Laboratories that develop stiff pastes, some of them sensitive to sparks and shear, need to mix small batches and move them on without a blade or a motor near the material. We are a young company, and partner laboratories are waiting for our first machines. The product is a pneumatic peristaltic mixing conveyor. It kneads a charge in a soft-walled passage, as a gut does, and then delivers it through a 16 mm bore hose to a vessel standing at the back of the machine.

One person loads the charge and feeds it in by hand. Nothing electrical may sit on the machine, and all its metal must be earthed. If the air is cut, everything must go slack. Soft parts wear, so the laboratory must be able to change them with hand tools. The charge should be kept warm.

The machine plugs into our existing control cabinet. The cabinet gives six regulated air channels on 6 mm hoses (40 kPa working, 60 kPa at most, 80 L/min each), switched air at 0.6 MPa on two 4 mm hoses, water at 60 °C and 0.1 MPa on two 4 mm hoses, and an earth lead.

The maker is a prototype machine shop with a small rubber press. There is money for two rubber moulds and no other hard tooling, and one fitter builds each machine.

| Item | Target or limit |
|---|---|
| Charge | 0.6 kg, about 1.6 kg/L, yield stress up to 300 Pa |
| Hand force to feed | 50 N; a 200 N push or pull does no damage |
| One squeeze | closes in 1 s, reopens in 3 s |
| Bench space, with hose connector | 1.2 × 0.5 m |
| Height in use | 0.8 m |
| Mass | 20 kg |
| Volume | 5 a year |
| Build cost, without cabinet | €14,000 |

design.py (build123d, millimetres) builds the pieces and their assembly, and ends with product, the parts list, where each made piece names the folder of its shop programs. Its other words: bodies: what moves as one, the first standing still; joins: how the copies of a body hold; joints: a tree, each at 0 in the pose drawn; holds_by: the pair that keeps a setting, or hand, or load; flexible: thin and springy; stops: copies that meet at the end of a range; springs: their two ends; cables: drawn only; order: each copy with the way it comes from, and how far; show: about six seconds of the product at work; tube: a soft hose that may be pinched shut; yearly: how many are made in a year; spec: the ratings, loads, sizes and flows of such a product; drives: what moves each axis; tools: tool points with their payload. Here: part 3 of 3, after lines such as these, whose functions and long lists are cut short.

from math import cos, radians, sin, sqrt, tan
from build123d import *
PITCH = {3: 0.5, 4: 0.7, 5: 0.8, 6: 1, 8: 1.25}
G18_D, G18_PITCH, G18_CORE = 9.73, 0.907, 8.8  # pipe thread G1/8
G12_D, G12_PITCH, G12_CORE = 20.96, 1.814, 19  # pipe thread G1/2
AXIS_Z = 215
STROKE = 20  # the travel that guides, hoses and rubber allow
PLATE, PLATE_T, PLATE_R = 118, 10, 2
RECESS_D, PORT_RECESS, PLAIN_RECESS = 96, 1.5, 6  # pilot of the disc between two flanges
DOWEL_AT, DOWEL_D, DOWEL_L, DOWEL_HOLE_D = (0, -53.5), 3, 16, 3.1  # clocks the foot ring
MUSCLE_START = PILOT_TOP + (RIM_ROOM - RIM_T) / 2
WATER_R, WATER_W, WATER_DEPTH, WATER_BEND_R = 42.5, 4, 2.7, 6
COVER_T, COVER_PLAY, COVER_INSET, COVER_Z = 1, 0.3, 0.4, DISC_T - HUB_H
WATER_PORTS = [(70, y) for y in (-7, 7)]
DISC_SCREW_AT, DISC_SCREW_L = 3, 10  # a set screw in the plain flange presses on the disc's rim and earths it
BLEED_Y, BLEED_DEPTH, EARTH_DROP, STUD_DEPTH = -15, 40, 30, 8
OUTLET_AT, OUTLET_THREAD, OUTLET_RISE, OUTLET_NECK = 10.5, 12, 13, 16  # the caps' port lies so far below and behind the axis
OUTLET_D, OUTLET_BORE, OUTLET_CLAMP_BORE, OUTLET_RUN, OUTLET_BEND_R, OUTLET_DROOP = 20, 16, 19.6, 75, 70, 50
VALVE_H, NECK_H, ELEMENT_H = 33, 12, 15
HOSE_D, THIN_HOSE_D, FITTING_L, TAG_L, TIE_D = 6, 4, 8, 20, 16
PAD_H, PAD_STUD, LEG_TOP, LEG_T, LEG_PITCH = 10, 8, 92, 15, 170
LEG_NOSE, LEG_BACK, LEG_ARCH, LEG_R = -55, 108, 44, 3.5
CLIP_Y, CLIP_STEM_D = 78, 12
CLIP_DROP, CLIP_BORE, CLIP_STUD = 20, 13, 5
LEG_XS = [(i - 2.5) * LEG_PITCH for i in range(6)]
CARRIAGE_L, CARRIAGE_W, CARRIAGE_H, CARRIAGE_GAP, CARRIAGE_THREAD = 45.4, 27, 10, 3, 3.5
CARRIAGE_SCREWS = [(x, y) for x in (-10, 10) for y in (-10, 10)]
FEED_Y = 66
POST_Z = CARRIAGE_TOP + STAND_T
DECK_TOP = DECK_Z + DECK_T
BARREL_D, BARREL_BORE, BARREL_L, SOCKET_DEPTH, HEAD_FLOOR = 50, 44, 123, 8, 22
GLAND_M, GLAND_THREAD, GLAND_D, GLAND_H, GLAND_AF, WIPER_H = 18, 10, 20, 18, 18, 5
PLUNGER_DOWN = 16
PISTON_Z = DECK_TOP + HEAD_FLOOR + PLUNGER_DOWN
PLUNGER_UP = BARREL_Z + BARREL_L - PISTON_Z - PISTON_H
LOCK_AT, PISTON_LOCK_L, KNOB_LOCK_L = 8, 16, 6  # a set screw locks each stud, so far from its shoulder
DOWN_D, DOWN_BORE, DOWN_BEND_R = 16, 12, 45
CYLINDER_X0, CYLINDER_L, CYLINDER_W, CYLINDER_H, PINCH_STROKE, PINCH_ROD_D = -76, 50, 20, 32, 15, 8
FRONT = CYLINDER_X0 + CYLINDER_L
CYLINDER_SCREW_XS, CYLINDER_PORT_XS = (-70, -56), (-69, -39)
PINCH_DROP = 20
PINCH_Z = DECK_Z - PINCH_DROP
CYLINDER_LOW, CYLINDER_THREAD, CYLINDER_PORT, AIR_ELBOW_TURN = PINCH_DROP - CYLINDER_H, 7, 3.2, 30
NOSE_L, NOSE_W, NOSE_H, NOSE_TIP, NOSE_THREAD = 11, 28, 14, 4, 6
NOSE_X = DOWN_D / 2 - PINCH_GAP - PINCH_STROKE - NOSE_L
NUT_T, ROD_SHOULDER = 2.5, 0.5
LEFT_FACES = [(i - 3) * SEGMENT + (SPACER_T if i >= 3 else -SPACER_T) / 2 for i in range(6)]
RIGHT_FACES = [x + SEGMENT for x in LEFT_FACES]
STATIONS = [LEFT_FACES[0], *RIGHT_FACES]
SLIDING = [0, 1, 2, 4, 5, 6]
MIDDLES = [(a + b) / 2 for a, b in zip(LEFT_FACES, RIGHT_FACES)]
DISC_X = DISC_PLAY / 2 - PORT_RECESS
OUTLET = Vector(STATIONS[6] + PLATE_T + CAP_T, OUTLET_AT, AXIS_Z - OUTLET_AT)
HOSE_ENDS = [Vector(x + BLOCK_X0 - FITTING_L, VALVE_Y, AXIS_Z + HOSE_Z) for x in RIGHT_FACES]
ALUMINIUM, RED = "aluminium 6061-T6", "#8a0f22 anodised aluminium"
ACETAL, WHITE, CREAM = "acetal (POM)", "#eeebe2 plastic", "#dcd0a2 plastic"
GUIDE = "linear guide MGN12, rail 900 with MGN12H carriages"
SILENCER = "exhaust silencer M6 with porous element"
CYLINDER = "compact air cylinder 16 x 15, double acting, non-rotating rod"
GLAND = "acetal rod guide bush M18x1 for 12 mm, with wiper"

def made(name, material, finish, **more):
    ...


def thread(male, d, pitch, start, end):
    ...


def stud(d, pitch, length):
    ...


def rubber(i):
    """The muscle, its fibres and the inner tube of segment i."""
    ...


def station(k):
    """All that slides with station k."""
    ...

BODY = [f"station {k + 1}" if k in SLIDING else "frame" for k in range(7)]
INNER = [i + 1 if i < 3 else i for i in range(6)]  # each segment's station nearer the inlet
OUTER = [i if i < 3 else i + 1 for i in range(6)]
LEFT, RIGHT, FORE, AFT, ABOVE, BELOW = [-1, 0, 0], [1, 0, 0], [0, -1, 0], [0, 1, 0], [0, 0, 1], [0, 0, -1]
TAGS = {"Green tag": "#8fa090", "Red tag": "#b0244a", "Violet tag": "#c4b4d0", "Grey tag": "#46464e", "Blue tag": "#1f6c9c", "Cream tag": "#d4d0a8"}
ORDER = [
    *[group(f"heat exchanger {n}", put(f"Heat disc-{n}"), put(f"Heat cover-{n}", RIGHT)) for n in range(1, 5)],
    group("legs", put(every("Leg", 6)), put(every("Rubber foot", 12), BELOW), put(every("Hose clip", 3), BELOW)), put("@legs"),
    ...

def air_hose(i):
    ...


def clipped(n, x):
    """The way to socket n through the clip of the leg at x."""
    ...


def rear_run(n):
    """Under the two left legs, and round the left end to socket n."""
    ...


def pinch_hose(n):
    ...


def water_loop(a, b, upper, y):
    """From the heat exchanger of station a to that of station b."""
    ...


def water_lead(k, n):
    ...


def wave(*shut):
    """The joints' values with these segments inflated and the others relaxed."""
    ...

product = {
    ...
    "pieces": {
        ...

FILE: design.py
        **made("Flap valve", "silicone", "#d8d8d0 rubber"), **made("Nipple", ACETAL, WHITE),
        **made("Pinch nose", ALUMINIUM, "aluminium", threads=[thread(False, 5, PITCH[5], (0, 0, NOSE_W / 2), (NOSE_THREAD, 0, NOSE_W / 2))]),
        **made("Pinch anvil", ALUMINIUM, "aluminium"), **made("Pinch guard", "PA12", CREAM),
        "Fibre sleeve": {"bought": "unidirectional carbon roving sheet 870 x 110, 100 g/m2, 7 micron filaments, hemmed on both long edges round 1.5 mm aramid cord",
                         "material": "carbon fibre", "finish": "black plastic", "grams": 11, "flexible": True},
        "Rail": {"bought": GUIDE, "material": "steel", "finish": "stainless steel", "grams": 585},
        "Carriage": {"bought": GUIDE, "material": "steel", "finish": "stainless steel", "grams": 54,
                     "threads": [thread(False, 3, 0.5, (x, y, 0), (x, y, -CARRIAGE_THREAD)) for x, y in CARRIAGE_SCREWS]},
        "Rubber foot": {"bought": "rubber foot 15 x 10 with M5 stud", "material": "rubber", "finish": "black rubber", "grams": 4,
                        "threads": [thread(True, 5, 0.8, (0, 0, 0), (0, 0, PAD_STUD))]},
        "Hose clip": {"bought": "stand-off cable clip for a 13 mm bundle, with M4 stud", "material": "PA6", "finish": "black plastic", "grams": 4,
                      "threads": [thread(True, 4, 0.7, (0, 0, 0), (0, 0, CLIP_STUD))]},
        "Outlet elbow": {"bought": "swivel elbow hose tail G1/2 with seal for 16 mm hose", "material": "stainless steel", "finish": "stainless steel", "grams": 55,
                         "threads": stud(G12_D, G12_PITCH, OUTLET_THREAD)},
        "Outlet hose": {"bought": "silicone hose 16 x 20", "material": "silicone", "finish": "#ddd6c0 rubber", "grams": 18, "tube": OUTLET_D},
        "Outlet clamp": {"bought": "cable tie 4.8 x 150", "material": "PA6", "finish": "black plastic", "grams": 1},
        "Cap plug": {"bought": "screw plug DIN 908 G1/2 with seal", "material": "stainless steel", "finish": "stainless steel", "grams": 48,
                     "threads": stud(G12_D, G12_PITCH, OUTLET_THREAD + 2)},
        "Exhaust valve": {"bought": "quick exhaust valve G1/8 with seal, swivel body with 6 mm plug-in outlet, 10 to 700 kPa", "material": "brass", "finish": "nickel", "grams": 30,
                          "threads": [*stud(G18_D, G18_PITCH, 5), thread(False, 6, 1, (0, 0, VALVE_H), (0, 0, VALVE_H - 5))]},
        "Silencer": {"bought": SILENCER, "material": "acetal", "finish": "#26282c plastic", "grams": 4, "threads": stud(6, 1, 4.5)},
        "Silencer element": {"bought": SILENCER, "material": "HDPE", "finish": "#b4b468 plastic", "grams": 1},
        "Hose fitting": {"bought": "push-in fitting G1/8 with seal for 6 mm hose", "material": "brass", "finish": "nickel", "grams": 7, "threads": stud(G18_D, G18_PITCH, 5.5)},
        "Port plug": {"bought": "blanking plug G1/8 with seal", "material": "steel", "finish": "blackened steel", "grams": 10, "threads": stud(G18_D, G18_PITCH, 5.5)},
        "Water elbow": {"bought": "push-in swivel elbow M5 for 4 mm hose, for water", "material": "brass", "finish": "nickel", "grams": 8, "threads": stud(5, 0.8, 3)},
        "Air elbow": {"bought": "push-in swivel elbow M5 for 4 mm hose", "material": "PBT", "finish": "black plastic", "grams": 4, "threads": stud(5, 0.8, 3)},
        "Connector": {"bought": "multiple hose connector, 6 x 6 mm, 4 x 4 mm and earth", "material": "PBT", "finish": "black plastic", "grams": 120},
        **{name: {"bought": "marker sleeve for 6 mm hose", "material": "PVC", "finish": f"{colour} plastic", "grams": 0.5} for name, colour in TAGS.items()},
        "Cable tie": {"bought": "cable tie 4.8 x 100", "material": "PA6", "finish": "black plastic", "grams": 1},
        "Earth lug": {"bought": "crimp ring terminal M4 for 1.5 mm2", "material": "copper", "finish": "tin", "grams": 1},
        "Gland": {"bought": GLAND, "material": "acetal", "finish": WHITE, "grams": 5, "threads": stud(GLAND_M, 1, GLAND_THREAD)},
        "Wiper": {"bought": GLAND, "material": "rubber NBR", "finish": "black rubber", "grams": 1},
        "Thumb screw": {"bought": "nylon knurled thumb screw M4 x 16 with long collar", "material": "PA6", "finish": WHITE, "grams": 1.3, "threads": stud(4, 0.7, 16)},
        "Hopper screw": {"bought": "nylon cap screw M4 x 16", "material": "PA6", "finish": WHITE, "grams": 0.4, "threads": stud(4, 0.7, 16)},
        "Down tube": {"bought": "silicone hose 12 x 16", "material": "silicone", "finish": "#ddd6c0 rubber", "grams": 11, "tube": DOWN_D},
        "Pinch cylinder": {"bought": CYLINDER, "material": "aluminium", "finish": "aluminium", "grams": 85,
                           "threads": [*[thread(False, 4, 0.7, (x - FRONT, 0, PINCH_DROP), (x - FRONT, 0, PINCH_DROP - CYLINDER_THREAD)) for x in CYLINDER_SCREW_XS],
                                       *[thread(False, 5, 0.8, (x - FRONT, 0, CYLINDER_LOW), (x - FRONT, 0, CYLINDER_LOW + CYLINDER_PORT)) for x in CYLINDER_PORT_XS]]},
        "Pinch rod": {"bought": CYLINDER, "material": "stainless steel", "finish": "stainless steel", "grams": 20,
                      "threads": [thread(True, 5, 0.8, (0, 0, ROD_SHOULDER), (0, 0, NOSE_X - FRONT + NOSE_THREAD - 1))]},
        "Stop sleeve": {"bought": "spacer sleeve 5.5 x 3.2 x 5", "material": "stainless steel", "finish": "stainless steel", "grams": 0.6},
        "Ear sleeve": {"bought": "spacer sleeve 10 x 5.3 x 10", "material": "stainless steel", "finish": "stainless steel", "grams": 4.5},
        "Stay sleeve": {"bought": "spacer sleeve 8 x 4.3 x 18", "material": "stainless steel", "finish": "stainless steel", "grams": 5},
        "Nipple gasket": {"bought": "sealing ring DIN 7603 A 12 x 15.5 x 1.5", "material": "PTFE", "finish": WHITE, "grams": 0.2},
        "Hose clamp": {"bought": "cable tie 4.8 x 120", "material": "PA6", "finish": "black plastic", "grams": 1},
        "Disc screw": {"bought": f"ISO4026 M3x{DISC_SCREW_L}", "finish": "stainless steel"},
        "Ring dowel": {"bought": f"ISO2338 {DOWEL_D}x{DOWEL_L}", "finish": "stainless steel"}, "Lock nut": {"bought": "ISO4035 M5"},
        "Piston lock": {"bought": f"ISO4026 M4x{PISTON_LOCK_L}", "finish": "stainless steel"}, "Knob lock": {"bought": f"ISO4026 M4x{KNOB_LOCK_L}", "finish": "stainless steel"},
        "Cap seal": {"bought": "ORING 54x2"}, "Valve seal": {"bought": "ORING 4.5x1"}, "Piston seal": {"bought": "ORING 39x2.5"},
        "Bleed washer": {"bought": "NYLON M5"},
        **{name: {"bought": f"ISO4762 {size}", "finish": "stainless steel"} for name, size in {
            "Rail screw": "M3x8", "Stop screw": "M3x12", "Saddle screw": "M3x14", "Foot screw": "M3x6", "Stand screw": "M3x6", "Tab screw": "M5x12",
            "Strap screw": "M5x12", "Ring screw": "M4x12", "Plate screw": "M5x20", "Cylinder screw": "M4x10", "Block screw": "M4x10", "Bleed screw": "M5x8",
            "Earth screw": "M4x8", "Head screw": "M4x16", "Guard screw": "M4x8"}.items()},
        **{name: {"bought": f"ISO4762 {size}", "finish": "blackened steel"} for name, size in {"Ear screw": "M5x25", "Anvil screw": "M4x20"}.items()},
        **{name: {"bought": f"ISO10642 {size}", "finish": "stainless steel"} for name, size in {
            "Beam screw": "M4x10", "Cap screw": "M4x12", "Web screw": "M4x16", "Post screw": "M5x16", "Heel screw": "M4x16", "Stay screw": "M4x30"}.items()},
        **{name: {"bought": f"ISO7380 {size}", "finish": "stainless steel"} for name, size in {"Corner screw": "M5x20", "Centre screw": "M5x35"}.items()},
    },
    "bodies": {"frame": ["Inlet spacer-1"], **{BODY[k]: station(k) for k in SLIDING},
               "plunger": ["Piston-1", "Piston seal-1", "Plunger rod-1", "Knob-1", "Piston lock-1", "Knob lock-1"], "pinch": ["Pinch rod-1", "Pinch nose-1", "Lock nut-1"]},
    "joints": [
        # Each range is the whole travel of its slide; the pressure limits the stroke, to about 11 mm at 40 kPa and 12 mm at 60 with the inner tube's pull
        *[{"name": f"segment {i + 1}", "type": "slide", "on": BODY[INNER[i]], "moves": BODY[OUTER[i]], "at": [MIDDLES[i], 0, AXIS_Z],
           "axis": [1 if i < 3 else -1, 0, 0], "range": [0, STROKE]} for i in (2, 1, 0, 3, 4, 5)],
        {"name": "plunger", "type": "slide", "on": "frame", "moves": "plunger", "at": [0, FEED_Y, PISTON_Z], "axis": [0, 0, 1],
         "range": [-PLUNGER_DOWN, PLUNGER_UP], "holds_by": ["Piston seal-1", "Barrel-1"]},
        {"name": "pinch", "type": "slide", "on": "frame", "moves": "pinch", "at": [FRONT, FEED_Y, PINCH_Z], "axis": [1, 0, 0], "range": [0, PINCH_STROKE]},
    ],
    "joins": [
        *[[*rubber(i)[:2], "overmould"] for i in range(6)],
        *[[f"Heat cover-{n}", f"Heat disc-{n}", "braze"] for n in range(1, 5)],
        ["Barrel-1", "Feed head-1", "glue"],
        *[[f"Ring dowel-{n}", f"Port flange-{n}", "press"] for n in range(1, 7)],
        ["Down tube-1", "Nipple-1", "press"], ["Down tube-1", "Nipple-2", "press"], ["Outlet hose-1", "Outlet elbow-1", "press"],  # stretched over the barbs
        ["Hose clamp-1", "Down tube-1", "clamp"], ["Hose clamp-2", "Down tube-1", "clamp"], ["Outlet clamp-1", "Outlet hose-1", "clamp"],
    ],
    # The rubber is fast to both stations and has no preload; it only returns a vented segment to its length
    "springs": [{"copy": name, "from": [BODY[i], [LEFT_FACES[i] + depth, 0, AXIS_Z]], "to": [BODY[i + 1], [RIGHT_FACES[i] - other, 0, AXIS_Z]]}
                for i in range(6) for name, depth, other in zip(rubber(i), (MUSCLE_START, MUSCLE_START, PLAIN_RECESS), (MUSCLE_START, MUSCLE_START, PORT_RECESS))],
    "stops": [{"joint": "plunger", "at": -PLUNGER_DOWN, "between": ["Piston-1", "Feed head-1"]}, {"joint": "plunger", "at": PLUNGER_UP, "between": ["Piston-1", "Barrel cap-1"]},
              {"joint": "pinch", "at": PINCH_STROKE, "between": ["Pinch rod-1", "Pinch cylinder-1"]}],
    # A muscle has no rod, and its pull fades as it shortens: the ratings hold 6 mm short, at 40 and 60 kPa
    "drives": [
        *[{"joint": f"segment {i + 1}", "by": [f"Port flange-{i + 1}" if i < 3 else f"Plain flange-{i + 1}", rubber(i)[0]], "rated": 150, "peak": 280, "speed": 20} for i in range(6)],
        {"joint": "pinch", "by": ["Pinch cylinder-1", "Pinch rod-1"], "rated": 120, "peak": 140, "speed": 100},
    ],
    "tools": [{"on": "Right plate-1", "at": [STATIONS[6], 0, AXIS_Z], "payload_kg": 0.6}],  # the charge, which lies along the whole bore and leaves through this plate's cap
    # The machine itself has no electrics. The control cabinet stands apart and feeds the connector with:
    #   working air, 40 kPa (60 at most), 80 L/min a channel: one proportional valve and one pressure sensor for each of segments 1 to 6, by the six tagged hoses
    #   pilot air, 0.6 MPa (0.7 at most): one 5/2 valve for the pinch cylinder, by two 4 mm hoses
    #   water, 60 C, 0.1 MPa, 1 L/min: through the four heat exchangers in series, by two 4 mm hoses
    #   earth: 1.5 mm2 to the inlet spacer, and by bare joint faces, screws and the rail to every station
    # The stop button, or a loss of power, opens one dump valve ahead of both regulators and so cuts all seven drives:
    # the exhaust valves vent the six chambers, both sides of the pinch cylinder lose their air, and the down tube pushes the nose back.
    "cables": [
        *[air_hose(i) for i in range(6)], pinch_hose(0), pinch_hose(1),
        water_lead(2, 0), water_loop(2, 1, True, 120), water_loop(1, 5, False, 145), water_loop(5, 4, True, 120), water_lead(4, 1),
        {"d": 2.5, "finish": "#9aa48c plastic", "through": [["frame", [0, PLATE / 2 + 2.2, AXIS_Z - EARTH_DROP - drop], BELOW] for drop in (9, 20)]
         + [["frame", [0, 54, POST_Z], BELOW], ["frame", [-35, 54, LEG_TOP + 2], LEFT], ["frame", [-55, 70, LEG_ARCH + 4], BELOW],
            *clipped(10, LEG_XS[2]), ["frame", [-180, CLIP_Y, 3], LEFT], *rear_run(10)]},
    ],
    "order": ORDER,
    "show": [
        {"move": {"pinch": PINCH_STROKE}, "seconds": 0.3},
        {"move": {**wave(1, 6), "plunger": PLUNGER_UP}, "seconds": 1},
        {"move": {"pinch": 0}, "seconds": 0.3},
        {"move": {"plunger": -PLUNGER_DOWN}, "seconds": 1},
        {"move": {"pinch": PINCH_STROKE}, "seconds": 0.3},
        {"move": wave(1, 4), "seconds": 1}, {"move": wave(2, 5), "seconds": 1}, {"move": wave(3, 6), "seconds": 1},
    ],
    "spec": {
        "grams": 16000,
        "work": [{"drive": "plunger", "by": "hand", "out": "plunger", "travel": PLUNGER_UP + PLUNGER_DOWN, "newtons": 50}],
        "loads": [{"joint": "plunger", "newtons": 200}],
        "flows": [
            {"of": "air", "bar": 0.6, "in": list(HOSE_ENDS[2] + Vector(FITTING_L + 4.5, 0, 0)), "out": [MIDDLES[2], 0, AXIS_Z + 37], "bore": 3},
            {"of": "slurry", "bar": 0.6, "in": [0, FEED_Y, DECK_TOP + HEAD_FLOOR + 5], "out": list(OUTLET + Vector(OUTLET_RISE, OUTLET_NECK + OUTLET_RUN, 0)), "bore": 8},
            {"of": "water", "bar": 1, "bore": 2.5, **{end: [STATIONS[2] + DISC_X + COVER_Z - WATER_DEPTH / 2, y, AXIS_Z + z] for end, (y, z) in zip(("in", "out"), WATER_PORTS)}},
        ],
    },
}
